An outdoor brand that sells only online wants a caged quadcopter camera drone for people who film themselves and their families. Users launch it near hands and faces, so the rotors must stay guarded in use and in the bag. It follows a person while flying sideways or backwards, and must see what it is about to hit. It flies on dry days, 0 to 40 °C. It travels by parcel, and every broken guard that a buyer can't replace comes back as a return.

The maker assembles in house and moulds plastics. Its suppliers offer machining, sheet metal, forging, casting, stamping, extrusion, springs, rubber, sintering, heading, coating and populated circuit boards.

| Need | Target or limit |
|---|---|
| Volume | 20,000 a year |
| Factory cost | €180, to sell near €450 |
| Mass, ready to fly | 550 g |
| Size in flight | 320 × 270 × 70 mm |
| Size packed, guards on | 270 × 180 × 85 mm |
| Hover, guards on | 0.28 h at 100 W |
| Rotor guarding, above and below | a 12 mm test finger can't pass; pushed with 10 N, it reaches no blade |
| Effort to pack or open | 0.5 N·m by hand, no tool |
| Camera view | straight down to 25° up; horizon held through 30° of bank each way |
| Obstacle sensing | any horizontal direction |
| Connections | USB-C; microSD card, 15 × 11 × 1 mm |
| Parcel drop, boxed | 1 m |
| Service | battery without a tool; guards and propellers with one small screwdriver |

The designer's answer:

## Hover power sets the rotors

At 494 g the aircraft weighs 4.8 N. Four 98 mm propellers sweep 0.030 m², so the air leaves the discs at √(4.8 / (2 × 1.2 × 0.030)) = 8.2 m/s. The ideal power is 4.8 × 8.2 = 39 W. Small rotors and motors waste more than half of what they take, so I plan on 100 W from the pack.

That needs 100 × 0.28 = 28 Wh. Three 2.8 Ah cells in series hold 11.55 × 2.8 = 32 Wh; two would hold 22 Wh and fail.

Full thrust is 2.5 N a rotor, 10 N in all, about twice the weight.

## Fitting 98 mm rotors into a bag

| Question | Option | Verdict |
|---|---|---|
| Packing | Rigid frame inside 180 mm | Beside a 41 mm body, with 5 mm of guard and gap all round, leaves about 59 mm for each propeller. Ideal power rises to 39 × 98/59 = 65 W, or some 166 W from the pack. Fails. |
| | Four folding arms, clip-on guards | Guards come off to pack. Fails. |
| | Two caged sides that fold down | Chosen. |
| Obstacle sensing | Fixed camera pairs facing four ways | Eight cameras and their leads; too dear. |
| | One pair on a turning bar | Chosen. |
| Camera | Three-axis gimbal | A third motor, though the aircraft itself can yaw. |
| | Two-axis gimbal | Chosen. |
| Chassis | Milled from solid | Long cutting time for fins and bosses, 20,000 times a year. |
| | Die-cast, then drilled | Chosen for cost. |

Each side carries two rotors between an upper and a lower lattice. Open, it rises outward at 6°. Folded by 90°, both sides hang under the body like closed covers. The aircraft must therefore be picked up to fold it.

Side frame and cages are symmetrical fore and aft, so left and right share three moulds instead of needing six.

## A hinge that thrust holds open

A side's two rotors pull 68 mm from the hinge: 2 × 2.5 × 68 = 340 N·mm. This presses the hinge webs up against the body, about 4.6 mm from the pins, with 340 / 4.6 = 74 N, or 37 N a web. No lock is needed in flight.

On each pin a spring presses a grooved acetal cam against a ridge on the frame. The spring gives 14.4 N/mm × 2.2 mm = 32 N. Each groove lies 9° beyond its stop, so the ridge rests on a flank and keeps the side pressed home, open or folded. I estimate 0.35 N·m to fold a side with greased cams.

The arm is a channel 5.4 mm wide and 4.8 mm deep, which also holds the motor's wires. At the root gusset, 49 mm from the motor, one rotor bends it with 2.5 × 49 = 123 N·mm. That is about 12 MPa even if the lattice carries nothing, which is low for glass-filled nylon.

## Keeping fingers from the blades

The outer ribs stand 16/√2 − 1.5 = 9.8 mm apart. The frame's own ribs close the upper side near the body, where the upper cage is open. Between the rotors, a small outer V of ribs splits the triangle at each lattice's edge. Left open, this would admit a 21 mm finger 9 mm from the blades' path, and a slanted finger could reach a tip. What remains outside the V admits 9.3 mm.

The lower lattice lies 4.9 mm under the blades and has no post there. Its ribs are therefore 2.3 mm deep. I estimate at least 2.5 N/mm. A round 12 mm fingertip sinks 6 − √(6² − 4.9²) = 2.5 mm into a 9.8 mm gap, 0.2 mm past the ribs, so if the ribs kept their distance, it would take (4.9 − 0.2) × 2.5 = 12 N to bring it to a blade. Gaps of 11.9 mm would save about 4 g and some hover power, but there the fingertip would sink 5.2 mm, and 5 N would do.

The hole under each hub is 11.5 mm wide. A fingertip sinks 4.3 mm into it and touches the propeller's turning screw heads, which begin 3.6 mm up. A bar must cross this hole before release.

A push also wedges the ribs apart, however. The longest outer ones run free for 66 mm. In moist nylon of about 6000 MPa, 192 × 6000 × 0.65 / 66³ = 2.6 N bends the middle of a lower one sideways by 1 mm. Each need move only 6 − 4.9 = 1.1 mm, which takes 2.9 N, to let the finger through. At 10 N a smooth fingertip presses each aside with 5 × 4.9 / √(6² − 4.9²) = 7 N. The upper ribs are shallower and those near the body thinner, so they give way too. Two rows of cross ribs must tie them all, over and under the rotors, before release, at some cost in mass and hover power. With a third of its free length, a rib is 27 times as stiff.

Behind the body's tail, a finger could also enter at the cages' inner edges, between the lattices. An upright rib in the lower cage stands there and leaves at most 9 mm on either side. As the cage is symmetrical, another stands beside the gimbal. In folding it passes the gimbal's back by 2 mm, however far this is rolled.

## Eyes that turn and hide

The stereo cameras sit 70 mm apart on a bar that rises 14 mm out of a recess. A bar fixed at that height would still fit the bag, but it would take the knocks. A loose ring between bar and carriage lets the swivel turn 370° between stops, so every heading is covered and the leads twist no further than that.

The carriage hangs from the lift's nut by a ring magnet. A push makes it let go instead of loading the small stepper, and the nut fetches it again.

| Axis | Needs | Has |
|---|---|---|
| Rotors | about 10 mN·m in hover | 14 rated, 25 peak; two ball bearings each |
| Gimbal pitch and roll | 25 g hung 5 mm off axis: 1.2 mN·m | 3 rated, 8 peak; direct drive |
| Bar swivel | 19 g, 85 mm long, to 180°/s in 0.1 s: 0.4 mN·m | 3 rated, 8 peak; direct drive |
| Bar lift | 19 g: 0.19 N | 1 N rated, 2 N peak; 0.4 mm lead screw |

## Pieces and how they are made

| Pieces | Material | Process and what it asks |
|---|---|---|
| Body shells, nose cover, battery case, bar, gimbal covers | PC-ABS | Moulded; 1 to 1.2 mm walls, drafted |
| Side frames, cages, propellers | PA6-GF30 | Moulded; ribs lie along the opening direction |
| Cams, latch, carriage, stop ring | acetal | Moulded; they slide |
| Button, status lens, gimbal mount | PC | Moulded |
| Chassis, yoke, camera barrel and lid | aluminium A380 | Die-cast, drilled; threads where needed |
| Rotor drives' heat sink | aluminium 6063-T6 | Extruded, sawn; constant section |
| Bar spine; antenna shield | aluminium 5052-H32; brass | Stamped |
| Hinge pins | stainless steel 420 | Headed, grooved, hardened |
| Springs; gimbal dampers | spring steel; silicone | Coiled; pressed in a mould |
| Five boards | FR4 | Etched and populated |

Motors, bearings, cameras, fan, cells, connectors and screws are bought.

## Heat and wires

The processor presses a pad against the finned chassis under a fan. The rotors' power stages lie over a sink whose fins hang through the belly. The fins end 11 mm from the middle and the rotors' discs begin at 35 mm, so the wash misses them. Cooling at 40 °C has to be worked out; a larger sink or ducted air may be needed.

Three wires run from each motor along its arm and cross near the hinge axis, so folding bends them little. The gimbal's and bar's camera leads pass through hollow motor shafts.

USB-C and card slot open through opposite sides at the main board's edges.

## Building it and opening it again

1. Build the gimbal, the lift and both side frames with their motors and hinges.
2. Lay sensors, latch, heat sink, side frames and boards in the lower shell.
3. Screw down the chassis, which carries gimbal, lift and fan; fit the gimbal board.
4. Close the upper shell with its nose, then build the bar on the swivel motor.
5. Fit propellers and cages, then slide in the battery.

For a new guard, nine screws free the lower cage. The upper one then slides 1.2 mm outward off its hooks. Pressing the latch 2 mm frees the battery.

## Check against the brief

| Target | Verdict |
|---|---|
| 20,000 a year | Not shown: the structural pieces are moulded, cast, headed, extruded or stamped, which suits it, but machine and assembly hours have to be worked out |
| €180 | Not costed. Shared side moulds, one camera pair and cast metal serve it; prices and labour must be summed before release |
| 550 g | Met: 494 g |
| Size in flight, 320 × 270 × 70 mm | Met: 282 × 242 × 62 mm, bar raised |
| Size packed, 270 × 180 × 85 mm | Met: 242 × 161 × 74 mm, bar stowed |
| 0.28 h at 100 W | To be tested; 28 of 32 Wh used |
| 12 mm finger | Met unpushed: 11.5 mm under the hubs, 9.8 mm at most between the outer ribs, 9.3 mm in the triangle between the rotors, 9 mm at the inner edges |
| 10 N push | Missed from above and below: it spreads the long ribs past 12 mm; cross ribs must tie them |
| 0.5 N·m fold | To be tested; about 0.35 N·m estimated |
| Camera view | Met in level hover: 90° down, 30° up for 25°, 35° of roll each way for 30°. Missed when the nose drops by over 5° or rises at all; the pitch range must grow by the tilt in flight |
| Sensing all round | Met, one heading at a time: 370° between stops. A turn takes up to 2 s at 180°/s, so the controller must aim the bar before the aircraft changes course |
| Connections | Openings only: 9.6 mm wide for USB-C, 12 mm for the 11 mm card; the sockets on the board aren't drawn, and must be added |
| 1 m parcel drop | To be tested |
| 0 to 40 °C | To be tested, once the rotor drives' cooling is worked out |
| Service | Met for battery, propellers and cages; missed for the side frames' own guard ribs, which can't be replaced without opening the body. They must become part of the upper cage; the frame's stiffness without them has to be worked out |

These weak spots remain:

- **Grease:** dry cams come near to locking. Repeated folding must show that the grease lasts, or the cams need flatter flanks than 50°.
- **Guards:** nine screws a side make a replacement slow.
- **Ground clearance:** the cages clear the floor by only 1.5 mm, so grass will touch them. The brand must be asked whether to fit taller feet or allow only starts from the hand.
- **Gimbal:** a folding cage passes it with less than 1 mm to spare. Tolerances and the dampers' sag must be added up, and the cage's bevel enlarged if they use this up.
- **Bar:** only the controller ensures that it lines up with its recess before it drops.
- **Water:** nothing is sealed, so rain is excluded.

The model that follows still has the guard ribs on the side frames, and doesn't have the cross ribs or the bars under the hubs yet. The guard ribs' move to the upper cage, the cross ribs and the bars under the hubs hold up release, and so does a 10 N push with the test finger at a changed sample. Mass and hover must then be measured again; 56 g are spare.

design.py (build123d, millimetres) builds the pieces and their assembly, and ends with product, the parts list, where each made piece names the folder of its shop programs. Part 1 of 4:

FILE: design.py
"""Caged folding camera quadcopter with a two-axis gimbal and a rising, swivelling stereo bar. The nose points to -y."""

import functools
import math

from build123d import *


def both_ends(points):
    return [(x, way * y) for x, y in points for way in ((1, -1) if y else (1,))]


def both_sides(points):
    return [(way * x, y) for x, y in points for way in (1, -1)]


WALL = 1.2  # shells
DRAFT, SHUT_OFF = 1, 3  # degrees; the second where a mould's halves meet
PILOT, FILLED_PILOT, CLEAR, HEAD_ROOM = 1.3, 1.4, 1.9, 3.4  # holes for a 1.6 screw: forming its thread in plain and in filled plastics, passing, sunk
BOSS, BOSS_FLOOR, PILOT_DEPTH = 3.6, 1.2, 5.6

# Wing: X runs along the span, Z is square to the cage, and Z = 0 is its top.
DIHEDRAL = 6
ROTOR = (83, 55.5)
CAGE_IN, CAGE_OUT, CAGE_END, CAGE_R, CAGE_DEPTH = 21, 139, 115, 39, 21.2
CORNER = (CAGE_OUT - CAGE_R, CAGE_END - CAGE_R)
RIB_W, OUTER_RIB_W, RIB_H, DIVIDER_W = 1.2, 1.5, 1.5, 1.8  # no opening over or under a rotor passes a 12 mm finger, unless a push spreads the ribs, which still need cross ribs
LOW_RIB_H, BLEND, POST_BLEND = 2.3, 0.8, 1.4  # the lower lattice has no post under a rotor, so its ribs are deep; radii where ribs and posts meet
DOME_RUN, DOME_DROP = 16, 4.3
TOP_RAIL, MID_RAIL, LOW_RAIL = (2.4, 3.9), (0.3, 1.8), (0, 2.2)  # in from the outline
MID_RAIL_Z, LOW_RAIL_H = (-11.8, -10.4), 3
INNER_RAIL, LOW_INNER_RAIL, END_CAP = (CAGE_IN, 23.6), (23.3, 25.1), 7.5  # beside the body (X); how far the end plate wraps over the top
FOLD_BEVEL, ROOT_PLATE_Z = (2.3, 6.6), -12.5  # wide and high, so that the folded cage passes under the rolled gimbal; the plate's top, under the motor's wires
INNER_RIBS = [-16 + 13.4 * k for k in range(7)]  # X - Y of each rib
OUTER_RIBS = [28.5 + 16 * k for k in range(7)]  # X - Y; the last is the small V between the rotors
END_RIBS = [117.3 + 16 * k for k in range(7)]  # X + Y
SPINE_RIB, ROOT_RIB_X = 13.2, 42  # X - Y of the rib from the pad to the corner; where the lower cage's innermost rib ends under the arm
HUB, HUB_CROSS, NOTCH, SIDE_X, SIDE_END = (55.5, 0), (14, 6), (27.5, 29), 27.5, 57
LOOP_X, LOOP_R, LOOP_W, LOOP_END, CAGE_RAIL_X = 87.1, 9, 1.8, 7.5, 88.95  # the loop ends so far short of the motor's axis
PAD_R, PAD_T, PAD_FLAT, PAD_GROOVES = 11.7, 1.2, 9.5, [18 + 4.5 * k for k in range(4)]
HOOK_X, HOOK_W, HOOK_ROOM, HOOK_T, HOOK_Z, BARB, HOOK_WINDOW = 93, 2.6, 3.4, 1, -5, 1, 3.6
HOOK_SLIDE = BARB + 0.2  # the upper cage is laid on so far outboard, and slid home
RIM_POSTS = [65], [87, 61, 12], [47, -47]  # at the ends (X), round the corners (degrees), along the side (Y)
POST_W, END_PLATE_W, SIDE_PLATE_W, SCREW_POST_W = 1.6, 7, 16, 4
RIM_SCREW_IN, RIM_SCREW_Y, RIM_SCREW_TURN, POST_D = 4.8, 26, 40.5, 5.4
END_SCREW = (26, CAGE_END - RIM_SCREW_IN)  # behind the end plate, where it ties the two lattices' free corners
INNER_POST = (98.5, -5)  # Y and top (Z) of the upright that keeps fingers out of the inner edge behind the body's tail
FORK_POST, ROOT_POST, FRAME_BOSS_Z = (OUTER_RIBS[-2], 0), (27.5, 62.5), -8
CAGE_GATE = (OUTER_RIBS[4], 0)
FRAME_TOP, FRAME_RAIL_W, FRAME_RAIL_H, FRAME_RIB_H = -0.3, 2.2, 2.6, 1.7
ARM_ANGLE, ARM_W, ARM_Z, ARM_WALL, ARM_COVER = 18, 5.4, -5.1, 1.2, (14, 54, 1)  # the cover: from, to, thick
ROOT_X, ROOT_Y, ROOT_GUSSET = 20.5, 60, (36, 69)
ROOT_PANEL, PANEL_DEPTH = [(24, 63.5), (27, 63.5), (32.5, 69.2), (24, 71.8)], 0.6  # sunk in the gusset
SEAT_Z, SEAT_HOLE = -3.6, 5
STRUTS, STRUT_LEAN, STRUT_W = [-3, 6, 15, 24], 14, 1.1
WING_AT = (0.5, 0, 20.2)
WING = Pos(WING_AT) * Rot(0, -DIHEDRAL, 0)

# Rotors: a 1704 outrunner hangs under each pad.
MOTOR_D, MOTOR_H, MOTOR_BASE, MOTOR_FOOT, STATOR_D, STACK, MOTOR_SHAFT = 21.5, 10.9, 17, 2.8, 17, 4, 2
MOTOR_PCD, PROP_PCD = 12, 6.5
PROP_HUB_D, PROP_HUB_T = 11.5, 1.8
CUP_D, CUP_WALL, CUP_Z, CUP_VENTS = 22.2, 1.5, (0.9, 2.7, 7.9), (8.2, 3.4)  # the hub is a cup round the bell: its underside, floor and top; its vents (radius, across)
BLADE_Z, CONING = 5.8, 0.6  # the blades' centres lie on one line, which rises as thrust and spin pull it
BLADE = [(7, 19.6, 2, 2.4, 0), (11, 15, 5, 2.2, 0.05), (14.5, 11.4, 12, 1.7, 0.2), (18.5, 11.8, 19, 1.4, 0.4), (23, 13.5, 22, 1.3, 0.6), (31, 13, 17, 1.2, 0.7), (39, 11, 13.5, 1.1, 0.6), (45, 8.5, 12, 1.05, 0.4), (48.8, 4.5, 11, 1, 0.2)]  # radius, width, pitch angle, thickness, camber
BLADE_EDGE = 0.85

# Fold hinge, in the product's frame
HINGE_X, HINGE_Z, FOLD = 16, 12, 90
KNUCKLE_R, KNUCKLE_Y, WEB_T, LUG_X = 2.9, (67, 73), 3.3, (21.1, 24.4)
PIN_D, PIN_Y, PIN_PLAY, COLLAR = 2, (51, 76), 0.15, (3.6, 0.6)  # collar: across, thick
CLIP = (1.5, 4, 0.4)  # DIN 6799 1.5: groove, outside, thick
CAM_R, CAM_L, CAM_LIFT, CAM_FLANK, CAM_TAIL, CAM_PLAY = 2.6, 4, 1.1, 50, 5, 0.2
RIDGE_L, CAM_TWIST = 5, 9  # each groove lies so far beyond its stop, so that the ridge stays on its flank and presses the side home
HINGE_SPRING = dict(wire=0.8, outer=4.4, active_coils=6, free_length=11, fitted_length=8.8)
PIN_SEATS, HINGE_GAP_Y = [(50, 53), (73.8, 76.6)], (66.6, 80.3)  # ribs that carry the pins; the belly's opening for web and wires

# Body
BELLY_Z, SPLIT_Z, WAIST_Z, TOP_Z = 7, 15, 46, 48
HULL = [(SPLIT_Z, 20.7, -128.3, 96.5), (31.5, 19.9, -127.2, 95.6), (TOP_Z, 18.3, -124.3, 94)]  # Z, half width, nose, tail
HULL_R, SHOULDER_R, BELLY_R, BELLY_FRONT = 10, 3.8, 4, -94
HOOD = [(-125.5, 32.8), (-120, 37.8), (-108, 37.8), (BELLY_FRONT, SPLIT_Z)]  # lower edge over the gimbal
NOSE_BACK, NOSE_Z, NOSE_DECK = -75.5, 43.2, (38.6, 39.8)
NOSE = [(NOSE_Z, 18.7, -125, -75.8, 10, 8), (45, 18.2, -123.5, -76, 10, 8), (46.6, 17, -119.8, -76.8, 9.5, 7.5), (47.6, 15, -112.5, -78.3, 9, 6.5), (TOP_Z, 12.5, -104, -80.5, 8, 5)]  # Z, half width, front, rear, their radii
NOSE_ROOM = [(43, 17.6, -123.6, -76.9, 9, 7), (44.4, 17.1, -122.3, -77.1, 9, 7), (45.6, 16, -118.8, -77.8, 8.5, 6.5), (46.5, 14.4, -112, -78.9, 8.5, 6), (46.8, 12.3, -104, -80.8, 8, 5)]
GRAIN_PITCH, GRAIN_W, GRAIN_DEPTH = 1.6, 0.6, 0.12  # the slanting grooves on the nose cover
BUTTON_Y, BUTTON_D, BUTTON_TRAVEL, BUTTON_FLOAT, STRIP_HALF, STRIP_Y = -97.5, 9.5, 0.3, 0.25, 13, -121.3
BAY_Y, DECK_TOP, BAY_RIM, BAY_HALF, BAY_END = 18.7, 16.6, 19.8, 19.3, 84
LIPS, LIP_L, LIP_X, LIP_Z, LEAD_IN = (30, 58), 9, 17.7, 18.05, (3, 1)  # the lead-in's length and depth
RAIL_PLAY, SEAT_PLAY, FRONT_SEAT, REAR_SEAT = 0.25, 0.05, (22, 26), (78, 93)  # the pack slides with play, and climbs on to seats before its blades meet
PILOT_YS, PILOT_X, PILOT_W, PILOT_Z = (-86, -30, 8, 42, 83), (18.4, 19.4), 2, 13.3  # tabs of the upper shell that find the lower one
SLOT_X, SLOT_HALF_L, SLOT_Z, CROSS, CROSS_R, CROSS_Z, WELL_D = (-8.4, 6.9), 43.3, 35.6, (14.9, 13.7), 5.4, 41.2, 21.2
MESH_Y, MESH_HALF, MESH_PITCH, MESH_D, MESH_DEPTH = (-58, -39.8), 6.2, (1.3, 1.6), 1, 0.15  # the perforated panel in the slot's floor
LAMP_YS, RESTS, REST_H = [-42.5 - 2 * MESH_PITCH[1] * k for k in range(3)], ((2, 5.5), (-64, -59.5)), 0.3  # the blocks before it (X, Y)
VENT_YS, VENT_W, VENT_Z = [-57 + 3.5 * k for k in range(5)], 1.8, 20
BLISTER_Z = 3.8  # of the belly under sonar and latch, and of the heat sink's fins
SINK_Y, SINK_HALF, SINK_T, SINK_FINS, SINK_PITCH = (29.5, 50.5), 12.4, 1, 8, 2.9  # under the drive board, in the rotors' wash
STAGES, STAGE_PAD = both_sides([(6, 33.6), (6, 46.6)]), (6, 6, 1.5)  # the rotors' power stages
USB_Y, USB_W, USB_Z, CARD_Y, CARD_W = -4, 9.6, 11.3, -8, 12  # for a USB-C receptacle and a microSD card
TAP_DEPTH = 4.4  # of the M1.6 threads in the castings
BOARD_Z, BOARD_T, THIN_BOARD = 10.4, 1, 0.8
MAIN_SCREWS, DRIVE_SCREWS = both_sides([(8, -67.3), (13.5, 8)]), both_sides([(15.5, 27), (15.5, 45)])
DOWELS, DOWEL_D, WIRE_GUIDES = [(16, -45), (-15, -14)], 1.7, ([(0.7, 1.7), (4.9, 5.9)], (-32, -14, 4))  # pegs through main board and chassis; ribs beside the front motors' wires (X, Y)
FRONT_SCREWS, TAIL_SCREWS, NOSE_SCREWS = both_sides([(15.4, -86)]), both_sides([(12.5, 86)]), both_sides([(12, -103)])
FRONT_HINGE_SCREWS, REAR_HINGE_SCREWS = (both_sides([(11, end * 74.6)]) for end in (-1, 1))
SONAR, SONAR_D, SONAR_H, SONAR_Z, DOWN_CAMERA, DOWN_CAMERA_W = (0, 78), 10, 7, BLISTER_Z + 0.7, (0, 65), 6.5
FEET, FOOT_D, FOOT_H, LEG_D = both_sides(both_ends([(15, 55.5)])), 6, 2, 6.2  # on hollow legs, between the paths of the folding posts
LATCH_Y, LATCH_W, LATCH_Z, LATCH_TRAVEL, LATCH_TAB = (92.6, 97.2), 8, 13.5, 2, 99  # the tooth's face and the foot of its ramp
LATCH_SLIDE, LATCH_SPRING_AT, WELL_Z = (5.4, 89.6, 94), (0, 91.8), BLISTER_Z + WALL  # half width, front, rear; the floor of its guide
LATCH_SPRING = dict(wire=0.3, outer=3, active_coils=8, free_length=12, fitted_length=LATCH_Z - WELL_Z)

# Battery, which forms the rear top
PACK_FRONT, PACK_Z, PACK_SEAM, PACK_WALL, PACK_IN, PACK_OUT = 19, 16.9, 21, 1, 16.3, 80
TONGUE_X = (18.3, 19.3)
CELL, CELL_Y = (32, 63.5, 8.8), 27.9  # a tenth of the stack's height stays free for its swelling
GUARD_T, TAB_X, TAB_W, PACK_RIB_X = 1, 11.6, 4.5, 15.2  # the plate between board and cells; the cells' tabs; the ribs before the board
PLUG_W, PLUG_Y, PLUG_TOP, SOCKET_END = 16, (19.3, 21.3), 23.5, 24.5
BLADE_XS, CONTACT, CONTACT_PLAY = (-6, -4, -1, 1, 4, 6), (0.6, 2.4, 18.9, 22.5), 0.3  # thick, long, from Z, to Z; the socket's leaves span the play

CHASSIS_Y, CHASSIS_HALF, CHASSIS_TOP, CAST_DRAFT = (-84, 12), 18.2, 17, 2.5
EAR_X = 20.6  # the ears that the open wings' front lugs stop against
FLANGE_X, FLANGE_YS, FLANGE_TOP, FLANGE_GAP = (16.9, 17.9), [(-75.5, -69), (-39, 10)], 28, (-26, -11)  # the gap is for the lift
CHIP_AT, CHIP, THERMAL_PAD, THERMAL_GAP = (0, -50), (14, 1.3), 1, 0.75
FRONT_FIN_XS = (9.9, 13.5)
FIN_T, FIN_PITCH, FIN_TOP, FAN_W, FAN_Z, FAN_H, FAN_PITCH = 1.1, 3.6, 22, 20, 23, 6, 16
MAIN_BOARD = [(10.5, -70), (10.5, -48.5), (19, -48.5), (19, 12)]  # right half of the outline
DRIVE_BOARD = [(18, 13.3), (18, 49), (12.5, 49), (12.5, 57)]
GIMBAL_BOARD, GIMBAL_BOARD_Z = [(12.5, -94), (12.5, -75), (17.5, -75), (17.5, -60), (2.5, -60), (2.5, -40.5)], 32.2
GIMBAL_BOARD_SCREWS = both_sides([(15, -63)])
NOSE_BOARD, NOSE_BOARD_Z = [(9, -120.5), (15.5, -112), (15.5, -89), (5.8, -89), (5.8, -80.5)], 40.8
BOARD_RIBS, FLEX_SLOT = (-118, BUTTON_Y, -87), ((6.6, 12.2), (-88.4, -86.4))  # under the nose board (Y); for its flex (X, Y)
SHIELD, SHIELD_Y, SHIELD_R, SHIELD_T = (33, 42), -101.5, 9, 0.4
PACK_BOARD = [(16, 0), (16, 27)]
PATCH_Y, PATCH, SWITCH = -86.5, (10, 4), (4, 1.2, 1.7)  # antenna: side, high; switch: side, body, over its stem
WIFI, WIFI_YS = (12, 12, 0.3), (-9, 7)

# Sockets and pads on the boards: X, Y, and the way the mouth looks, in degrees from +X
MAIN_SOCKETS = {"drive": (0, 8.8, 90), "gimbal": (0, -61.8, 270), "camera": (0, -67.2, 270), "stereo": (-1.5, -5.6, 270), "down": (7.9, 2, 90), "sonar": (-9.4, 3.7, 90)}
GIMBAL_SOCKETS = {"main": (0, -68.2, 270), "nose": (8.6, -90.8, 90), "roll": (-5.6, -76, 270), "pitch": (5.6, -76, 270), "swivel": (-12.2, -70.3, 90), "lift": (11.4, -70.3, 90), "fan": (-6, -62.8, 90)}
DRIVE_SOCKET, NOSE_SOCKET, COAX_SOCKETS = (0, 16.1, 270), (9.4, -92.4, 90), [(-7, -10.5), (-1, -10.5)]
PHASE_XS, PHASE_YS = (3.8, 6, 8.2), (26, 54.2)  # the motors' wires: under the board from the front, on top from the rear
LAMP_Y = -118.6
PHASE_D, COAX_D, FLEX_T, BEND, CROSSING_Y = 0.9, 0.8, 0.15, 3.1, 78.4  # cables; their bends in diameters; where the motors' wires cross the hinges
BUNDLE_D = {"camera": 1.1, "pitch": 1, "stereo": 0.9, "motor": 1.3, "lift": 1.2, "pair": 0.8}  # 14, 10 and 10 micro-coaxial cores; 8, 6 and 2 wires of 32 AWG
PLUG_SLOT, PLUG_HOLE = (7.4, 2), 3  # pass a motor's 8-way plug, and a micro-coaxial plug lengthwise

# Stereo bar: X runs along it, and its cameras look to +Y.
BAR_Y, BAR_TURN, BAR_LIFT = -28, 51, 14
BAR_TOP, BAR_LOW, BLOCK_LOW, BAR_WALL = 62, 50, 55.5, 1
BAR_ARM = [(42.5, -4.3), (42.5, 4.5), (29, 4.5), (24, 7.6), (0, 7.6), (0, -6.2), (11, -6.2)]
BAR_BLOCK, BAR_BLOCK_R, BAR_BLEND, BAR_STEP = (13, 14.3), 5, 1.5, 12.3
STEREO_X, STEREO_Z, STEREO_W, STEREO_WINDOW = 35, 54, 5, 5.5
ROTOR_TOP, SPINE_Z, SPINE_T, SPINE_Y, SPINE_TAB = 56.2, 57.4, 0.8, (-2.3, 3.1), (7, 51.3)
BAR_SCREWS, BAR_JOINT_Y, SPINE_RIB_X = both_sides([(18, STEREO_Z)]), 5.05, 28  # in (X, Z); where shell and base are clamped
SLEEVE, YOKE_SLEEVE = (5, 3.4, 2.4), (2.9, 1.4, 2.8)  # guard the leads where they pass holes in metal: outside, bore, long
COLUMN_D, COLUMN_Z, BUSH_D, BUSH_H = 20, (32, 54.7), 4.4, 7.7
RING, RING_PLAY, STOP_W, SWIVEL_OVER = (18.7, 20.5, 53), 0.3, 15, 5  # the swivel's stop ring: bore, outside, underside; degrees of its tab and the bar's lug, and past a turn at each end
GUIDES, GUIDE_L = both_sides([(12.6, BAR_Y)]), 26
LIFT_AT, LIFT_D, LIFT_H, LEAD, LEAD_D = (13.2, -20.5), 8, 5.5, 0.4, 2
NUT_W, NUT_TAIL, NUT_Z, LEDGE = 6, 5.2, (38.5, 39.7), 0.8  # a flat nut, whose tail runs along a rib of the upper shell; the carriage's ledge between it and the magnet
LIFT_SCREWS, LIFT_FLANGE = [(LIFT_AT[0] + way * 2.2, LIFT_AT[1] + 7) for way in (1, -1)], 1
LIFT_Z = CHASSIS_TOP + LIFT_FLANGE - LIFT_H  # the motor hangs from its flange, so that its steel can lies out of the lowered magnet's reach
LIFT_COLLAR, LIFT_PLAY, LIFT_DRAFT = (11.4, 13), 0.3, 6  # round the chassis's hole for the motor: across, underside; the hole's play and draft
MAGNET = (7, 3, 1)  # outside, bore, thick; it hangs the 19 g bar from the nut with about 3 N, so a pushed bar lets go and drops, and the nut fetches it again

# Gimbal, about the point where its axes meet
GIMBAL_AT = (0, -113.7, 20)
BARREL_R, BARREL_X, LENS_X, SNOUT_D, SNOUT_Y, LENS_D, GLASS_D, GLASS_T = 11, (-10, 4.3), -2.7, 10.4, -12.5, 7, 8.4, 0.6
CHEEK_R, CHEEK_X, HOUSING_R, HOUSING_X, CAP_X = 10, (-15.2, -11.2), 9.7, (4.7, 11.3), 15.3
BEZEL_L, SEAM = 1.2, 0.3  # the ring round the glass; the groove behind it, and the one at the pitch cap
TRUNNION_BORE, TRUNNION_MOUTH = PLUG_HOLE, 3.8
MODULE, SENSOR_Y, SENSOR_PAD = (7.2, 9, 5.5), -2.6, (6.5, 2.8, 1)  # the camera's wide, high, long; its back
BACK_Y, BACK_HALF = (13.5, 16.7), 7
PITCH_STOP, ROLL_STOP_R, ROLL_CLOCK = (-5, 10.2, 5.9), 10.1, 55  # the corner of the yoke's lips; from the roll axis to the rib under the nose; turns the roll motor's screws to where a driver passes lips and housing
TORQUE_D, TORQUE_H, TORQUE_PCD, TORQUE_BORE, TORQUE_PILOT, FLANGE_T, TORQUE_LEAD = 15, 6.5, 9, 3.4, 5, 2, 5.4  # the three direct-drive motors, whose leads leave so far off the axis
BEARING, GLUE_GAP = (5, 8, 2), 0.06  # MR85
MOUNT_Y = GIMBAL_AT[1] + BACK_Y[1] + TORQUE_H
DAMPERS, DAMPER_NECK, DAMPER_D, BULKHEAD_T = both_sides([(10, GIMBAL_AT[2]), (7, 28.5)]), 2.6, 4.2, 1.8  # in (X, Z)
ARM_SCREWS = [(sum(BACK_Y) / 2, way * 4.2) for way in (1, -1)]  # in (Y, Z)


def rise(angle):
    return math.tan(math.radians(angle))


def polar(centre, radius, angle):
    return (centre[0] + radius * math.cos(math.radians(angle)), centre[1] + radius * math.sin(math.radians(angle)))


def face(points, plane=Plane.XY):
    """A flat polygon whose normal is its plane's."""
    turn = sum(a[0] * b[1] - a[1] * b[0] for a, b in zip(points, [*points[1:], points[0]]))
    return plane * Face(Wire.make_polygon([(*p, 0) for p in (points if turn > 0 else points[::-1])]))


def strip(a, b, width):
    """The plan of a straight rib from a to b."""
    side = Vector(a[1] - b[1], b[0] - a[0]).normalized() * width / 2
    return face([(p[0] + way * side.X, p[1] + way * side.Y) for p, way in ((a, 1), (b, 1), (b, -1), (a, -1))])


def block(x, y, z):
    """A box between pairs of coordinates."""
    return Solid.make_box(abs(x[1] - x[0]), abs(y[1] - y[0]), abs(z[1] - z[0]), Plane((min(x), min(y), min(z))))


def peg(at, root, tip, d, draft=DRAFT):
    """A boss, or the core pin of a hole, along Z: d across at its tip, and wider toward its root by the draft."""
    high = abs(tip - root)
    on = Plane((*at, root), z_dir=(0, 0, tip - root))
    return Solid.make_cone(d / 2 + high * rise(draft), d / 2, high, on) if draft else Solid.make_cylinder(d / 2, high, on)


def rod(start, end, d):
    way = Vector(end) - Vector(start)
    return Solid.make_cylinder(d / 2, way.length, Plane(start, z_dir=way))


def plan(x, y, z, radii=(0, 0)):
    """A level rectangle with corner radii at its front and its rear."""
    with BuildSketch() as outline:
        with Locations((sum(x) / 2, sum(y) / 2)):
            Rectangle(abs(x[1] - x[0]), abs(y[1] - y[0]))
        for end, radius in zip((0, -1), radii):
            if radius > 0:
                fillet(outline.vertices().group_by(Axis.Y)[end], radius)
    return outline.face().moved(Pos(0, 0, z)).outer_wire()


def pad(x, y, root, tip, radius=0, draft=DRAFT):
    """A rib, or the core of a pocket, along Z: x by y at its tip, and wider toward its root by the draft."""
    high = abs(tip - root)
    more = high * rise(draft)
    wide, long = abs(x[1] - x[0]) + 2 * more, abs(y[1] - y[0]) + 2 * more
    wedge = Solid.make_wedge(wide, high, long, more, more, wide - more, long - more).moved(Rot(90, 0, 0) * Pos(-wide / 2, 0, -long / 2))
    if radius:
        wedge = wedge.fillet(radius, wedge.edges().group_by(Axis.Z)[1])
    return wedge.moved(Pos(sum(x) / 2, sum(y) / 2, root) * Rot(0 if tip > root else 180, 0, 0))


def along_x(points, x):
    """A prism between two values of X, from an outline in (Y, Z)."""
    return Solid.extrude(face(points, Plane.YZ.offset(min(x))), (abs(x[1] - x[0]), 0, 0))


def along_y(points, y):
    """A prism between two values of Y, from an outline in (X, Z)."""
    return Solid.extrude(face(points, Plane.XZ.offset(-min(y))), (0, abs(y[1] - y[0]), 0))


def with_mirror(shapes, plane=Plane.XZ):
    return [copy for shape in shapes for copy in (shape, shape.mirror(plane))]


def pilot(at, mouth, end, d=PILOT):
    """The core pin of a screw's hole along Z, with a lead-in at its mouth."""
    return peg(at, mouth, end, d, 0) + peg(at, mouth, mouth + math.copysign(0.3, end - mouth), d - 0.02, 40)


# Wings


def arm_y(x, off=0):
    """Y of the arm's centre line at x, or of a line beside it."""
    return ROTOR[1] + (ROTOR[0] - x) * rise(ARM_ANGLE) + off / math.cos(math.radians(ARM_ANGLE))


def cage_plan(inset):
    return Face(plan((-CAGE_OUT, CAGE_OUT - inset), (inset - CAGE_END, CAGE_END - inset), 0, (CAGE_R - inset,) * 2)) & face([(CAGE_IN, -200), (200, -200), (200, 200), (CAGE_IN, 200)])


def rail(insets):
    return (cage_plan(insets[0]) - cage_plan(insets[1])).face()


def round_the_rim(profile, inner_x=CAGE_IN):
    """The solid that a profile in (distance out from the corner's centre, Z) sweeps along the rim, with all that lies inside it."""
    low, high = profile.bounding_box().min.Y, profile.bounding_box().max.Y
    side = Plane((*CORNER, 0), x_dir=(1, 0, 0), z_dir=(0, -1, 0)) * profile
    end = Plane((*CORNER, 0), x_dir=(0, 1, 0), z_dir=(1, 0, 0)) * profile
    with BuildPart() as solid:
        add(block((inner_x, CORNER[0]), (-CORNER[1], CORNER[1]), (low, high)))
        add(Solid.extrude(side, (0, -2 * CORNER[1], 0)))
        add(with_mirror([Solid.revolve(side, 90, Axis((*CORNER, 0), (0, 0, 1))), Solid.extrude(end, (inner_x - CORNER[0], 0, 0))]))
    return solid.part


def dome(down, past=1):
    """All that lies under the upper cage's crown, lowered by down."""
    edge, bottom = CAGE_R - TOP_RAIL[0], -2 * CAGE_DEPTH
    crown_r = (DOME_RUN**2 + DOME_DROP**2) / (2 * DOME_DROP)
    with BuildSketch() as profile:
        with BuildLine():
            flat = Polyline((edge + past, bottom), (0, bottom), (0, -down), (edge - DOME_RUN, -down))
            crown = TangentArc(flat @ 1, (edge + past, math.sqrt(crown_r**2 - (DOME_RUN + past) ** 2) - crown_r - down), tangent=(1, 0))
            Line(crown @ 1, flat @ 0)
        make_face()
    return round_the_rim(profile.face(), 0)


def rim_places():
    """Where the posts stand on the outline, each with X pointing out."""
    at_ends, at_corners, at_side = RIM_POSTS
    ends = [((x, CAGE_END), 90, POST_W) for x in at_ends] + [((CAGE_IN + END_PLATE_W / 2, CAGE_END), 90, END_PLATE_W)]
    corners = [(polar(CORNER, CAGE_R, turn), turn, wide) for turn, wide in [*((turn, POST_W) for turn in at_corners), (RIM_SCREW_TURN, SCREW_POST_W)]]
    side = [((CAGE_OUT, y), 0, wide) for y, wide in [*((y, POST_W) for y in at_side), (RIM_SCREW_Y, SCREW_POST_W), (-RIM_SCREW_Y, SCREW_POST_W), (0, SIDE_PLATE_W)]]
    return [(Pos(x, way * y) * Rot(0, 0, way * turn), wide) for (x, y), turn, wide in ends + corners for way in (1, -1)] + [(Pos(at), wide) for at, _, wide in side]


RIM_SCREWS = both_ends([(CAGE_OUT - RIM_SCREW_IN, RIM_SCREW_Y), polar(CORNER, CAGE_R - RIM_SCREW_IN, RIM_SCREW_TURN)])
LATTICE_SCREWS = RIM_SCREWS + both_ends([END_SCREW])
FRAME_SCREWS = both_ends([HUB, ROOT_POST])
CAGE_SCREWS = [(at, MID_RAIL_Z[0]) for at in LATTICE_SCREWS] + [(at, FRAME_BOSS_Z) for at in FRAME_SCREWS]


def inner_field(loop_x, width, loop_w, arm_off=0):
    """Plan of the ribs between body and motors, and of the rails round them."""
    border = [(SIDE_X, arm_y(SIDE_X, arm_off)), NOTCH, HUB, (loop_x, 0), (loop_x, ROTOR[1]), (ROTOR[0], arm_y(ROTOR[0], arm_off))]
    with BuildSketch() as ribs:
        add([strip((c, 0), (c + 100, 100), RIB_W) for c in INNER_RIBS])
        add(face(border), mode=Mode.INTERSECT)
        mirror(about=Plane.XZ)
    with BuildSketch() as rails:
        with BuildLine():
            Polyline((SIDE_X, ROOT_POST[1]), NOTCH, HUB)
            offset(amount=width / 2, kind=Kind.ARC)
        make_face()
        with BuildLine():
            FilletPolyline(HUB, (loop_x, 0), (loop_x, ROTOR[1] - LOOP_END), radius=LOOP_R)
            offset(amount=loop_w / 2 + 0.01, kind=Kind.ARC)
        make_face()
        mirror(about=Plane.XZ)
    return ribs.sketch, rails.sketch


def outer_field(arm_off, arm_w, inner_rail, inset):
    """Plan of the ribs outside the motors and at the ends."""
    spine_start = (ROTOR[0] - PAD_FLAT, ROTOR[0] - PAD_FLAT - SPINE_RIB)
    inner_x = sum(inner_rail) / 2
    with BuildSketch() as ribs:
        add([strip((s, 0), (0, s), OUTER_RIB_W) for s in END_RIBS])
        add(face([(inner_x, arm_y(inner_x, arm_off)), (spine_start[0] + 1, arm_y(spine_start[0] + 1, arm_off)), (150 + SPINE_RIB, 150), (inner_x, 150)]), mode=Mode.INTERSECT)
        add([strip((max(c, CAGE_RAIL_X), max(CAGE_RAIL_X - c, 0)), (c + 130, 130), DIVIDER_W if c in (OUTER_RIBS[0], FORK_POST[0]) else OUTER_RIB_W) for c in OUTER_RIBS])
        add(strip(spine_start, (SPINE_RIB + 130, 130), DIVIDER_W))
        add(strip((inner_x, arm_y(inner_x, arm_off)), (ROTOR[0] - 7, arm_y(ROTOR[0] - 7, arm_off)), arm_w))
        add(face([*((x, arm_y(x, arm_off - arm_w / 2 + 0.1)) for x in inner_rail), *((x, 130) for x in inner_rail[::-1])]))
        mirror(about=Plane.XZ)
        add(strip((CAGE_RAIL_X - 4, 0), (OUTER_RIBS[-1], 0), DIVIDER_W))
        with Locations(FORK_POST, CAGE_GATE):
            Circle(BOSS / 2)
        add(cage_plan(inset), mode=Mode.INTERSECT)
    return ribs.sketch


def rounded(wire):
    """An opening with a radius in each corner that has room for it."""
    edges, corners = wire.order_edges(), []
    for before, after in zip(edges, [*edges[1:], edges[0]]):
        turn = (before % 1).get_angle(after % 0)
        if turn > 25 and BLEND * rise(turn / 2) < 0.4 * min(before.length, after.length):
            corners.append(wire.vertices().sort_by_distance(before @ 1)[0])
    return wire.fillet_2d(BLEND, corners) if corners else wire


def blended(lattice):
    """A lattice's plan with its openings rounded. Slits are closed."""
    whole = lattice.face()
    return Face(whole.outer_wire(), [rounded(wire) for wire in whole.inner_wires() if Face(wire).area > 0.6 * BLEND * wire.length])


def post_blend(wide, z, way, insets):
    """The flare where a post meets a rail at z. The post goes up (way 1) or down from there."""
    with BuildSketch(Plane.YZ.offset(-insets[1])) as flare:
        with Locations((0, z + way * (POST_BLEND / 2 - 0.5))):
            Rectangle(wide + 1.7 * POST_BLEND, POST_BLEND + 0.6)
        with Locations(*both_sides([(wide / 2 + POST_BLEND - 0.05, z + way * POST_BLEND)])):
            Circle(POST_BLEND, mode=Mode.SUBTRACT)
    return Solid.extrude(flare.sketch.face(), (insets[1] - insets[0], 0, 0))


def pad_plan(more=0):
    with BuildSketch() as outline:
        with Locations(ROTOR):
            Circle(PAD_R + more)
            with Locations((3.5, 3.5)):
                RectangleRounded(14 + 2 * more, 14 + 2 * more, 1.5 + more, rotation=-ARM_ANGLE)
        add(strip(polar((ROTOR[0], ROTOR[1] + PAD_FLAT + 4.7 + more), 20, -ARM_ANGLE), polar((ROTOR[0], ROTOR[1] + PAD_FLAT + 4.7 + more), -20, -ARM_ANGLE), 8), mode=Mode.SUBTRACT)
        mirror(about=Plane.XZ)
    return outline.sketch


def slid_pads(shift, more=0.2):
    """The room that the pads need, in place and shifted along the span."""
    return pad_plan(more) + pad_plan(more).moved(Pos(shift, 0, 0))


def cage_loop():
    """The upper cage's rail from a pad to the middle rib. It follows the frame's loop."""
    inner, wide = CAGE_RAIL_X - LOOP_X + LOOP_R - OUTER_RIB_W / 2, OUTER_RIB_W
    with BuildSketch() as loop:
        with Locations((LOOP_X - LOOP_R, LOOP_R)):
            Circle(inner + wide)
            Circle(inner, mode=Mode.SUBTRACT)
            Rectangle(2 * LOOP_R, LOOP_R, align=(Align.MIN, Align.MAX), mode=Mode.INTERSECT)
        add(strip((CAGE_RAIL_X, LOOP_R), (CAGE_RAIL_X, ROTOR[1]), wide))
        mirror(about=Plane.XZ)
    return loop.sketch


def upper_posts():
    """The rim's posts lean from the top rail out to the middle one. The end plates stand flush with both."""
    top, posts = -DOME_DROP - 0.4, []
    post = [(-TOP_RAIL[0] - 0.1, top), (-MID_RAIL[0] - 0.15, MID_RAIL_Z[1] - 0.1), (-MID_RAIL[1] + 0.1, MID_RAIL_Z[0] + 0.3), (-TOP_RAIL[1] + 0.1, top - 0.3)]
    plate = [(-TOP_RAIL[0], -DOME_DROP - 0.02), (-MID_RAIL[0], MID_RAIL_Z[1]), *post[2:]]
    for at, wide in rim_places():
        lean = along_y(post, (-wide, wide + 2 * POST_BLEND)).moved(Pos(0, -POST_BLEND, 0))
        flares = [post_blend(wide, MID_RAIL_Z[1], 1, (MID_RAIL[0], MID_RAIL[1] - 0.1)), post_blend(wide, top - 0.9, -1, (TOP_RAIL[0] + 0.15, TOP_RAIL[1]))]
        posts += [shape.moved(at) for shape in (along_y(plate if wide == END_PLATE_W else post, (-wide / 2, wide / 2)), *(flare & lean for flare in flares))]
    return posts


def hook_taper(reach):
    """The hook widens toward its root, and so does the finger of the mould that forms its barb."""
    return pad((HOOK_X - HOOK_WINDOW + 0.4, reach), (ROTOR[1] - HOOK_W / 2, ROTOR[1] + HOOK_W / 2), 0, HOOK_Z - HOOK_T - 0.1, 0, SHUT_OFF)


BESIDE_BODY = block((0, CAGE_IN), (-200, 200), (-2 * CAGE_DEPTH, 2))


@functools.cache
def make_upper_cage():
    with BuildSketch() as lattice:
        add([outer_field(ARM_W / 2 + 0.2 + RIB_W / 2, RIB_W, INNER_RAIL, TOP_RAIL[0] + 0.5), cage_loop(), rail(TOP_RAIL)])
        add(with_mirror([Face(plan((CAGE_IN, CAGE_IN + END_PLATE_W), (CAGE_END - END_CAP, CAGE_END - TOP_RAIL[0]), 0))]))
        with Locations(*RIM_SCREWS):
            Circle(BOSS / 2 + 0.3)
        with Locations(*both_ends([ROTOR])):
            Circle(PAD_FLAT + 0.5)
    with BuildPart() as cage:
        extrude(blended(lattice.sketch).moved(Pos(0, 0, 1)), amount=CAGE_DEPTH, dir=(0, 0, -1))
        add(dome(0), mode=Mode.INTERSECT)
        add(dome(RIB_H), mode=Mode.SUBTRACT)
        extrude(slid_pads(-HOOK_SLIDE).moved(Pos(0, 0, -PAD_T)), amount=1, dir=(0, 0, -1), mode=Mode.SUBTRACT)  # room for the motor seats
        extrude(pad_plan(), amount=PAD_T, dir=(0, 0, -1))
        extrude(rail(MID_RAIL).moved(Pos(0, 0, MID_RAIL_Z[0])), amount=MID_RAIL_Z[1] - MID_RAIL_Z[0], dir=(0, 0, 1))
        add(upper_posts())
        add(BESIDE_BODY, mode=Mode.SUBTRACT)
        add([peg(at, 1 - DOME_DROP, MID_RAIL_Z[0], BOSS) for at in LATTICE_SCREWS])
        add([pilot(at, MID_RAIL_Z[0], MID_RAIL_Z[0] + PILOT_DEPTH, FILLED_PILOT) for at in LATTICE_SCREWS], mode=Mode.SUBTRACT)
        hook = [(HOOK_X, -0.5), (HOOK_X, HOOK_Z), (HOOK_X - BARB + 0.3, HOOK_Z), (HOOK_X - BARB, HOOK_Z - 0.2), (HOOK_X - BARB, HOOK_Z - HOOK_T), (HOOK_X + HOOK_T, HOOK_Z - HOOK_T), (HOOK_X + HOOK_T + 0.1, -0.5)]
        add(with_mirror([along_y(hook, (0, CAGE_END)) & hook_taper(HOOK_X + 2 * HOOK_T)]))
        add(with_mirror([block((HOOK_X - HOOK_WINDOW, HOOK_X), (ROTOR[1] - HOOK_ROOM / 2, ROTOR[1] + HOOK_ROOM / 2), (1, -PAD_T - 0.1))]), mode=Mode.SUBTRACT)
        with BuildSketch():
            for c in PAD_GROOVES:
                middle = ((sum(ROTOR) + c) / 2 - 1, (sum(ROTOR) - c) / 2 - 1)
                add(strip(polar(middle, -7, 45), polar(middle, 7, 45), 0.6))
            mirror(about=Plane.XZ)
        extrude(amount=-0.2, mode=Mode.SUBTRACT)
    return cage.part


def notch_wall(lean=0.8):
    """The thin wall over the slanting rail of the notch."""
    foot, top = 1 - CAGE_DEPTH, FRAME_TOP - FRAME_RAIL_H
    return Solid.make_loft([strip(NOTCH, HUB, wide).moved(Pos(0, 0, z)).outer_wire() for z, wide in ((foot, RIB_W + 2 * (top - foot) * rise(lean) - 0.1), (top, RIB_W - 0.1))], ruled=True)


def notch_windows():
    foot, top = LOW_RIB_H - CAGE_DEPTH, FRAME_TOP - FRAME_RAIL_H - RIB_W
    with BuildSketch(Plane.YZ) as windows:
        add(face([(POST_D / 2 + 1.5, foot), (NOTCH[1] - 2, foot), (NOTCH[1] - 2, top), (POST_D / 2 + 1.5, top)]))
        add([strip((y, foot - 1), (y + STRUT_LEAN, top + 1), STRUT_W) for y in STRUTS[:-1]], mode=Mode.SUBTRACT)
    return [Solid.extrude(window, (CAGE_OUT, 0, 0)) for window in windows.sketch.faces()]


def fold_bevel(more=0):
    (wide, high), floor = FOLD_BEVEL, -CAGE_DEPTH
    outline = [(CAGE_IN - wide, floor - high), (CAGE_IN + 2 * wide, floor - high), (CAGE_IN - wide, floor + 2 * high)]
    return along_y(outline, (-200, 200)).moved(Pos(more, 0, 0))


@functools.cache
def make_lower_cage():
    floor, arm_off = -CAGE_DEPTH, 2.5
    with BuildSketch() as lattice:
        add([*inner_field(CAGE_RAIL_X, DIVIDER_W, DIVIDER_W, arm_off), outer_field(arm_off, DIVIDER_W, LOW_INNER_RAIL, 1), rail(LOW_RAIL)])
        add(strip((CAGE_RAIL_X - LOOP_R, 0), CAGE_GATE, DIVIDER_W))
        add(with_mirror([strip(ROOT_POST, (SIDE_X, arm_y(SIDE_X, arm_off)), DIVIDER_W), strip((SIDE_X, SIDE_END), (ROOT_RIB_X, arm_y(ROOT_RIB_X, arm_off)), RIB_W)]))
        with Locations(*both_ends([ROTOR])):
            Circle(PAD_FLAT + 0.6)
            Circle(PROP_HUB_D / 2, mode=Mode.SUBTRACT)  # open under the propeller's screws
        with Locations(*(at for at, _ in CAGE_SCREWS)):
            Circle(POST_D / 2)
    with BuildPart() as cage:
        extrude(blended(lattice.sketch).moved(Pos(0, 0, floor)), amount=LOW_RIB_H, dir=(0, 0, 1))
        extrude(rail(LOW_RAIL).moved(Pos(0, 0, floor)), amount=LOW_RAIL_H, dir=(0, 0, 1))
        for at, wide in rim_places():
            add(pad((-RIM_SCREW_IN if wide == SCREW_POST_W else -MID_RAIL[1], -MID_RAIL[0]), (0.12 - wide / 2, wide / 2 - 0.12), floor, MID_RAIL_Z[0]).moved(at))
            add(post_blend(wide, floor + LOW_RAIL_H, 1, (MID_RAIL[0], MID_RAIL[1])).moved(at))
        add(with_mirror(notch_wall().cut(*notch_windows(), block((0, CAGE_OUT), (-5, POST_D / 2), (FRAME_BOSS_Z - 0.2, 0))).solids()))
        add(with_mirror([pad((SIDE_X - 0.6, SIDE_X + 0.6), (ROOT_POST[1], arm_y(SIDE_X)), floor, FRAME_BOSS_Z)]))
        root_y = arm_y(SIDE_X, arm_off)
        add(with_mirror([pad((LOW_INNER_RAIL[0] + 0.3, SIDE_X + 0.5), (root_y - 0.5, root_y + 0.5), floor, ROOT_PLATE_Z), pad((SIDE_X - 0.55, SIDE_X + 0.55), (arm_y(SIDE_X) - 1, root_y), floor, ROOT_PLATE_Z)]))
        add(with_mirror([pad((END_SCREW[0] - 1.5, END_SCREW[0] + 1.5), (END_SCREW[1], CAGE_END - 1), floor, MID_RAIL_Z[0])]))
        add(with_mirror([pad((LOW_INNER_RAIL[0] + 0.6, LOW_INNER_RAIL[1] + 1.7), (INNER_POST[0] - 1, INNER_POST[0] + 1), floor, INNER_POST[1])]))
        add(peg(FORK_POST, floor + 1, -RIB_H, BOSS - 1, 0.7))
        add([peg(at, floor, top, POST_D) for at, top in CAGE_SCREWS])
        add([peg(at, floor, top - BOSS_FLOOR, HEAD_ROOM) for at, top in CAGE_SCREWS], mode=Mode.SUBTRACT)
        add([peg(at, floor, top, CLEAR, 0) for at, top in CAGE_SCREWS], mode=Mode.SUBTRACT)
        add([BESIDE_BODY, fold_bevel()], mode=Mode.SUBTRACT)
    return cage.part


def detent(length):
    """The V of the fold's detent: its tip lies along Z and points to -Y."""
    wide = (CAM_LIFT + 0.3) / rise(CAM_FLANK)
    return Solid.extrude(face([(-0.2, -CAM_LIFT), (0.2, -CAM_LIFT), (0.2 + wide, 0.3), (-0.2 - wide, 0.3)], Plane.XY.offset(-length / 2)), (0, 0, length))


def hinge_lug():
    """Knuckle, web and upright of one hinge, in the product's frame."""
    under = SPLIT_Z - WEB_T
    head = (WING * Pos(ROOT_X - 0.05, 0, FRAME_TOP - 0.1)).position
    with BuildPart() as lug:
        with BuildSketch(Plane.XZ.offset(-KNUCKLE_Y[0])):
            add(face([(HINGE_X, under), (LUG_X[1], under), (LUG_X[1], head.Z), (head.X, head.Z), (LUG_X[0], SPLIT_Z), (HINGE_X + KNUCKLE_R, SPLIT_Z), (HINGE_X, HINGE_Z + KNUCKLE_R - 0.1)]))
            fillet(vertices().group_by(Axis.Y)[0].sort_by(Axis.X)[-1], 2.5)
            with Locations((HINGE_X, HINGE_Z)):
                Circle(KNUCKLE_R)
        extrude(amount=KNUCKLE_Y[0] - KNUCKLE_Y[1])
        add(detent(RIDGE_L).moved(Pos(HINGE_X, KNUCKLE_Y[0], HINGE_Z) * Rot(0, -DIHEDRAL, 0)))
        add(rod((HINGE_X, 0, HINGE_Z), (HINGE_X, CAGE_END, HINGE_Z), PIN_D + PIN_PLAY), mode=Mode.SUBTRACT)
    return lug.part


ARM = Pos(*ROTOR) * Rot(0, 0, 180 - ARM_ANGLE)  # X runs from the motor to the root
MOTOR_HOLES = [polar((0, 0), MOTOR_PCD / 2, 60 + 120 * k) for k in range(3)]


def root_panels():
    with BuildSketch(Plane.XY.offset(FRAME_TOP - PANEL_DEPTH)) as panel:
        add(face(ROOT_PANEL))
        fillet(vertices(), 0.6)
    return with_mirror([Solid.extrude(panel.sketch.face(), (0, 0, 2 * PANEL_DEPTH))])


@functools.cache
def make_side_frame():
    ribs, rails = inner_field(LOOP_X, FRAME_RAIL_W, LOOP_W)
    root = [(ROOT_X, ROOT_Y), (SIDE_X, SIDE_END - 2), (SIDE_X + 2, ROOT_POST[1] - 1), ROOT_GUSSET, (ROOT_GUSSET[0], arm_y(ROOT_GUSSET[0])), (ROOT_X, arm_y(ROOT_X))]
    channel = ARM_W / 2 - ARM_WALL
    with BuildPart() as frame:
        extrude(ribs.moved(Pos(0, 0, FRAME_TOP)), amount=FRAME_RIB_H, dir=(0, 0, -1))
        extrude(rails.moved(Pos(0, 0, FRAME_TOP)), amount=FRAME_RAIL_H, dir=(0, 0, -1))
        with BuildSketch(Plane.XY.offset(FRAME_TOP)):
            add(with_mirror([face(root)]))
            with Locations(HUB):
                for turn in (45, -45):
                    RectangleRounded(*HUB_CROSS, 1.2, rotation=turn)
            add(strip(HUB, (LOOP_X - LOOP_R + 2, 0), FRAME_RAIL_W + 0.6))
        extrude(amount=-FRAME_RAIL_H)
        arm = pad((MOTOR_BASE / 2 + 0.6, 70), (0.1 - ARM_W / 2, ARM_W / 2 - 0.1), FRAME_TOP, ARM_Z).moved(ARM)
        add(with_mirror([arm & pad((ROOT_X + 0.1, 100), (0, 100), FRAME_TOP, ARM_Z)]))
        add([peg(at, FRAME_TOP - 1, FRAME_BOSS_Z, BOSS) for at in FRAME_SCREWS])
        add(with_mirror([hinge_lug().moved(WING.inverse())]))
        add(with_mirror([pad((PAD_R, 75), (-channel, channel), ARM_Z - 0.01, FRAME_TOP - ARM_WALL).moved(ARM)]), mode=Mode.SUBTRACT)  # wire channel
        add(with_mirror([block((0, PAD_R + 0.1), (-channel, channel), (SEAT_Z, ARM_Z - 1)).moved(ARM)]), mode=Mode.SUBTRACT)
        add(root_panels(), mode=Mode.SUBTRACT)
        extrude(slid_pads(HOOK_SLIDE).moved(Pos(0, 0, -PAD_T)), amount=2, dir=(0, 0, 1), mode=Mode.SUBTRACT)
        extrude(pad_plan().moved(Pos(0, 0, -PAD_T)), amount=-PAD_T - SEAT_Z, dir=(0, 0, -1))
        across = (ROTOR[1] - HOOK_ROOM / 2, ROTOR[1] + HOOK_ROOM / 2)
        add(with_mirror([block((HOOK_X - BARB - 0.2, HOOK_X), across, (SEAT_Z, HOOK_Z))]))  # catch for the cage's hook
        add(with_mirror([block((HOOK_X - 0.05, HOOK_X + 3), across, (0, HOOK_Z - 1))]), mode=Mode.SUBTRACT)
        add([pilot(at, FRAME_BOSS_Z, FRAME_BOSS_Z + PILOT_DEPTH, FILLED_PILOT) for at in FRAME_SCREWS], mode=Mode.SUBTRACT)
        for seat in MOTOR_SEATS:
            with Locations(seat * Pos(0, 0, SEAT_Z + PAD_T) * Rot(180, 0, 0)):
                Hole(SEAT_HOLE / 2, 3)
                with Locations(*MOTOR_HOLES):
                    CounterSinkHole(1.1, 2.3, 3, 90)
    return frame.part


MOTOR_SEATS = [Pos(ROTOR[0], way * ROTOR[1], SEAT_Z) * Rot(0, 0, 180 - way * ARM_ANGLE) * Rot(180, 0, 0) for way in (1, -1)]  # Z points down the shaft


def make_arm_cover():
    start, end, thick = ARM_COVER
    with BuildPart() as cover:
        add(block((start, end), (0.1 - ARM_W / 2, ARM_W / 2 - 0.1), (0, -thick)))
        add(block((start + 1, end - 1), (ARM_WALL - ARM_W / 2, ARM_W / 2 - ARM_WALL), (0, 0.4)))
    return cover.part


def blade_section(radius, wide, pitch, thick, camber, hand):
    """Lower and upper line of a blade's section; the leading edge is the high one. The hub's underside is Z = 0."""
    lift, edge = wide * rise(pitch), max(BLADE_EDGE, 2 * thick - 2.6)
    base = BLADE_Z + radius * rise(CONING) - lift / 2 - 2 * camber / 3 - (2 * thick + edge) / 6
    point = lambda share, up: Vector(radius, hand * wide * (share - 0.5), base + lift * share + up)
    return [point(0, 0), point(0.55, camber), point(1, 0)], [point(1, edge), point(0.55, camber + thick), point(0, edge)]


def propeller(hand):
    """hand 1 turns anticlockwise seen from above, and lifts."""
    sections, inner, outer, (under, floor, top) = [], CUP_D / 2, CUP_D / 2 + CUP_WALL + 0.1, CUP_Z
    for row in BLADE:
        lower, upper = blade_section(*row, hand)
        sections.append(Wire([Edge.make_spline(lower), Edge.make_line(lower[2], upper[0]), Edge.make_spline(upper), Edge.make_line(upper[2], lower[0])]))
    with BuildPart() as prop:
        with BuildSketch(Plane.XZ):
            add(face([(0, 0), (PROP_HUB_D / 2, 0), (outer - 0.1, under), (outer, BLADE_Z), (outer - 0.05, top), (inner + 0.1, top), (inner, floor), (PROP_HUB_D / 2, PROP_HUB_T), (0, PROP_HUB_T)]))
            fillet(vertices().filter_by(lambda corner: corner.X > PROP_HUB_D / 2 + 1 and corner.Y < BLADE_Z - 1), 0.7)
        revolve()
        with PolarLocations(CUP_VENTS[0], 4, 45):
            Hole(CUP_VENTS[1] / 2)
        with PolarLocations(0, 2):
            add(Solid.make_loft(sections) - peg((0, 0), 0, 2 * top, CUP_D + CUP_WALL, 0))  # the root flares into the cup
        Hole(MOTOR_SHAFT / 2 + 0.05)
        with PolarLocations(PROP_PCD / 2, 2):
            Hole(CLEAR / 2)
    return prop.part


def make_propeller_ccw():
    return propeller(1)


def make_propeller_cw():
    return propeller(-1)

# Body shells


@functools.cache
def hull(inset=0, front=None, below=0):
    """The body's skin from the split up, or the room that lies inset from it. front cuts it short, as for the battery."""
    crown = WAIST_Z if front is None else TOP_Z
    rows = [(crown - inset if z == TOP_Z else z - below * (z == SPLIT_Z), half - inset, nose + inset if front is None else front + inset + (z - SPLIT_Z) * rise(0.6), tail - inset) for z, half, nose, tail in HULL]
    with BuildPart() as skin:
        add(Solid.make_loft([plan((-half, half), (nose, tail), z, (HULL_R - inset if front is None else 0, HULL_R - inset)) for z, half, nose, tail in rows]))
        top = skin.edges().group_by(Axis.Z)[-1]
        fillet(top if front is None else top.sort_by(Axis.Y)[1:], SHOULDER_R - inset)
    return skin.part


def dish(rows):
    return Solid.make_loft([plan((-half, half), (front, rear), z, radii) for z, half, front, rear, *radii in rows])


def recess(more=0):
    """The cores of the stowed bar's recess: its slot and its cross, grown by more."""
    slot = pad((SLOT_X[0] - more, SLOT_X[1] + more), (BAR_Y - SLOT_HALF_L - more, BAR_Y + SLOT_HALF_L + 3 * more), TOP_Z + 1, SLOT_Z - more, 1 + more)
    return [slot, pad((-CROSS[0] - more, CROSS[0] + more), (BAR_Y - CROSS[1] - more, BAR_Y + CROSS[1] + more), TOP_Z + 1, CROSS_Z - 1.25 * more, CROSS_R + more)]


def nose_pocket(low, more=0):
    z, half, front, rear, front_r, rear_r = NOSE_ROOM[0]
    return pad((-half + 0.1 - more, half - 0.1 + more), (front - more, rear + more), NOSE_Z + 1, low, front_r + more)


def over_decks(down):
    """All that lies over the nose's and the battery's deck, when these are lowered and their end walls moved in by down."""
    lean = (TOP_Z + 4 - DECK_TOP) * rise(0.7)
    bay = [(BAY_Y - down, DECK_TOP - down * 2), (110, DECK_TOP - down * 2), (110, TOP_Z + 4), (BAY_Y - down - lean, TOP_Z + 4)]
    nose_z = NOSE_DECK[0] if down else NOSE_Z
    nose = [(-140, nose_z), (NOSE_BACK + down - 0.1, nose_z), (NOSE_BACK + down + 0.1, TOP_Z + 4), (-140, TOP_Z + 4)]
    return bay, nose


def under_hood():
    return along_x([(-150, HOOD[0][1]), *HOOD, (BELLY_FRONT, 0), (-150, 0)], (-40, 40))


def mesh_holes():
    """A diamond pattern, with three of its holes over the lamps."""
    return [(column * MESH_PITCH[0], LAMP_YS[0] - row * MESH_PITCH[1]) for column in range(-4, 5) for row in range(-1, 10) if (column + row) % 2 == 0]


CAM_REST = round(RIDGE_L / 2 * math.sin(math.radians(CAM_TWIST)) * rise(CAM_FLANK), 2)  # how far the ridge holds the cam off, on either stop
CAM_Y = KNUCKLE_Y[0] - CAM_REST
CLIP_Y = CAM_Y - CAM_L - HINGE_SPRING["fitted_length"] - CLIP[2]
OVER_PIN = HINGE_Z + PIN_D / 2 + 0.05


def pin_feet(end, seats, draft=DRAFT):
    """Pads that keep the hinge pins of one end of the body down in their seats."""
    return [pad((side * (HINGE_X - 0.8), side * (HINGE_X + 0.8)), (end * (sum(y) / 2 - 0.9), end * (sum(y) / 2 + 0.9)), SPLIT_Z + 0.5, OVER_PIN, 0.4, draft) for y in seats for side in (1, -1)]


def under_lips(more=0):
    """The cores that form the lips' undersides, each with its lead-in at the rear."""
    long, deep = LEAD_IN
    outline = lambda y: [(y - 0.3, SPLIT_Z - 1), (y + LIP_L + 0.3, SPLIT_Z - 1), (y + LIP_L + 0.3, LIP_Z + 0.9 * deep), (y + LIP_L - long, LIP_Z), (y - 0.3, LIP_Z)]
    return with_mirror([along_x(outline(y), (LIP_X - 0.3, BAY_HALF + more)) for y in LIPS], Plane.YZ)


def upright(points, z):
    """A prism between two values of Z, from an outline in (X, Y)."""
    return Solid.extrude(face(points, Plane.XY.offset(min(z))), (0, 0, abs(z[1] - z[0])))


def bay_seats():
    """Ramped pads on the deck and inside the rims, which take up the play of the pack's nose."""
    (front, rear), inner = FRONT_SEAT, BAY_HALF - RAIL_PLAY + SEAT_PLAY
    under = along_x([(front, DECK_TOP - 0.1), (rear + LEAD_IN[0], DECK_TOP - 0.1), (rear, PACK_Z), (front, PACK_Z)], (PLUG_W / 2 + 1.5, PLUG_W / 2 + 5))
    beside = upright([(inner, front), (BAY_HALF + 0.1, front), (BAY_HALF + 0.1, rear + LEAD_IN[0]), (inner, rear)], (DECK_TOP - 0.1, BAY_RIM))
    return with_mirror([under, beside], Plane.YZ)


def pilot_tabs():
    """Tabs that enter the lower shell. Before the battery's bay each is the foot of a rib."""
    inner, outer = PILOT_X
    tabs = [along_y([(inner, SPLIT_Z + 0.1), (inner, PILOT_Z), (outer - 0.3, PILOT_Z), (outer, PILOT_Z + 0.5), (outer, SPLIT_Z + 0.1)], (y - PILOT_W / 2, y + PILOT_W / 2)) for y in PILOT_YS]
    ribs = [pad((inner, HULL[0][1]), (y - PILOT_W / 2, y + PILOT_W / 2), NOSE_Z - 1, SPLIT_Z, 0, 0.5) & hull(WALL / 2) for y in PILOT_YS if y < BAY_Y]
    return with_mirror(tabs + ribs, Plane.YZ)


def nut_rib():
    """Keeps the lift's nut from turning."""
    y = LIFT_AT[1] + NUT_TAIL + 0.25
    return pad((LIFT_AT[0] - NUT_W / 2 - 0.5, HULL[0][1]), (y, y + WALL), WAIST_Z, NUT_Z[0] - BAR_LIFT - 0.8, 0, 0.5) & hull(WALL / 2)


def air_outlets():
    return [pad((side * 18.5, side * 23), (y - VENT_W / 2, y + VENT_W / 2), SPLIT_Z - 1, VENT_Z, 0, 3) for y in VENT_YS for side in (1, -1)]


def ear_notches():
    return [pad((side * 18.5, side * 23), (-KNUCKLE_Y[1] - 0.3, 0.3 - KNUCKLE_Y[0]), SPLIT_Z - 1, CHASSIS_TOP + 0.2, 0, 3) for side in (1, -1)]


def roll_stop():
    """A gusset under the nose, which the yoke's back meets at 38 to 40 degrees of roll."""
    y, tip, root = GIMBAL_AT[1] + sum(BACK_Y) / 2, GIMBAL_AT[2] + ROLL_STOP_R, NOSE_DECK[0] + 0.3
    return Solid.make_loft([plan((-half, half), (y - thick / 2, y + thick / 2), z) for z, half, thick in ((tip, 1, 1.2), (root, 4, 1.45))], ruled=True)
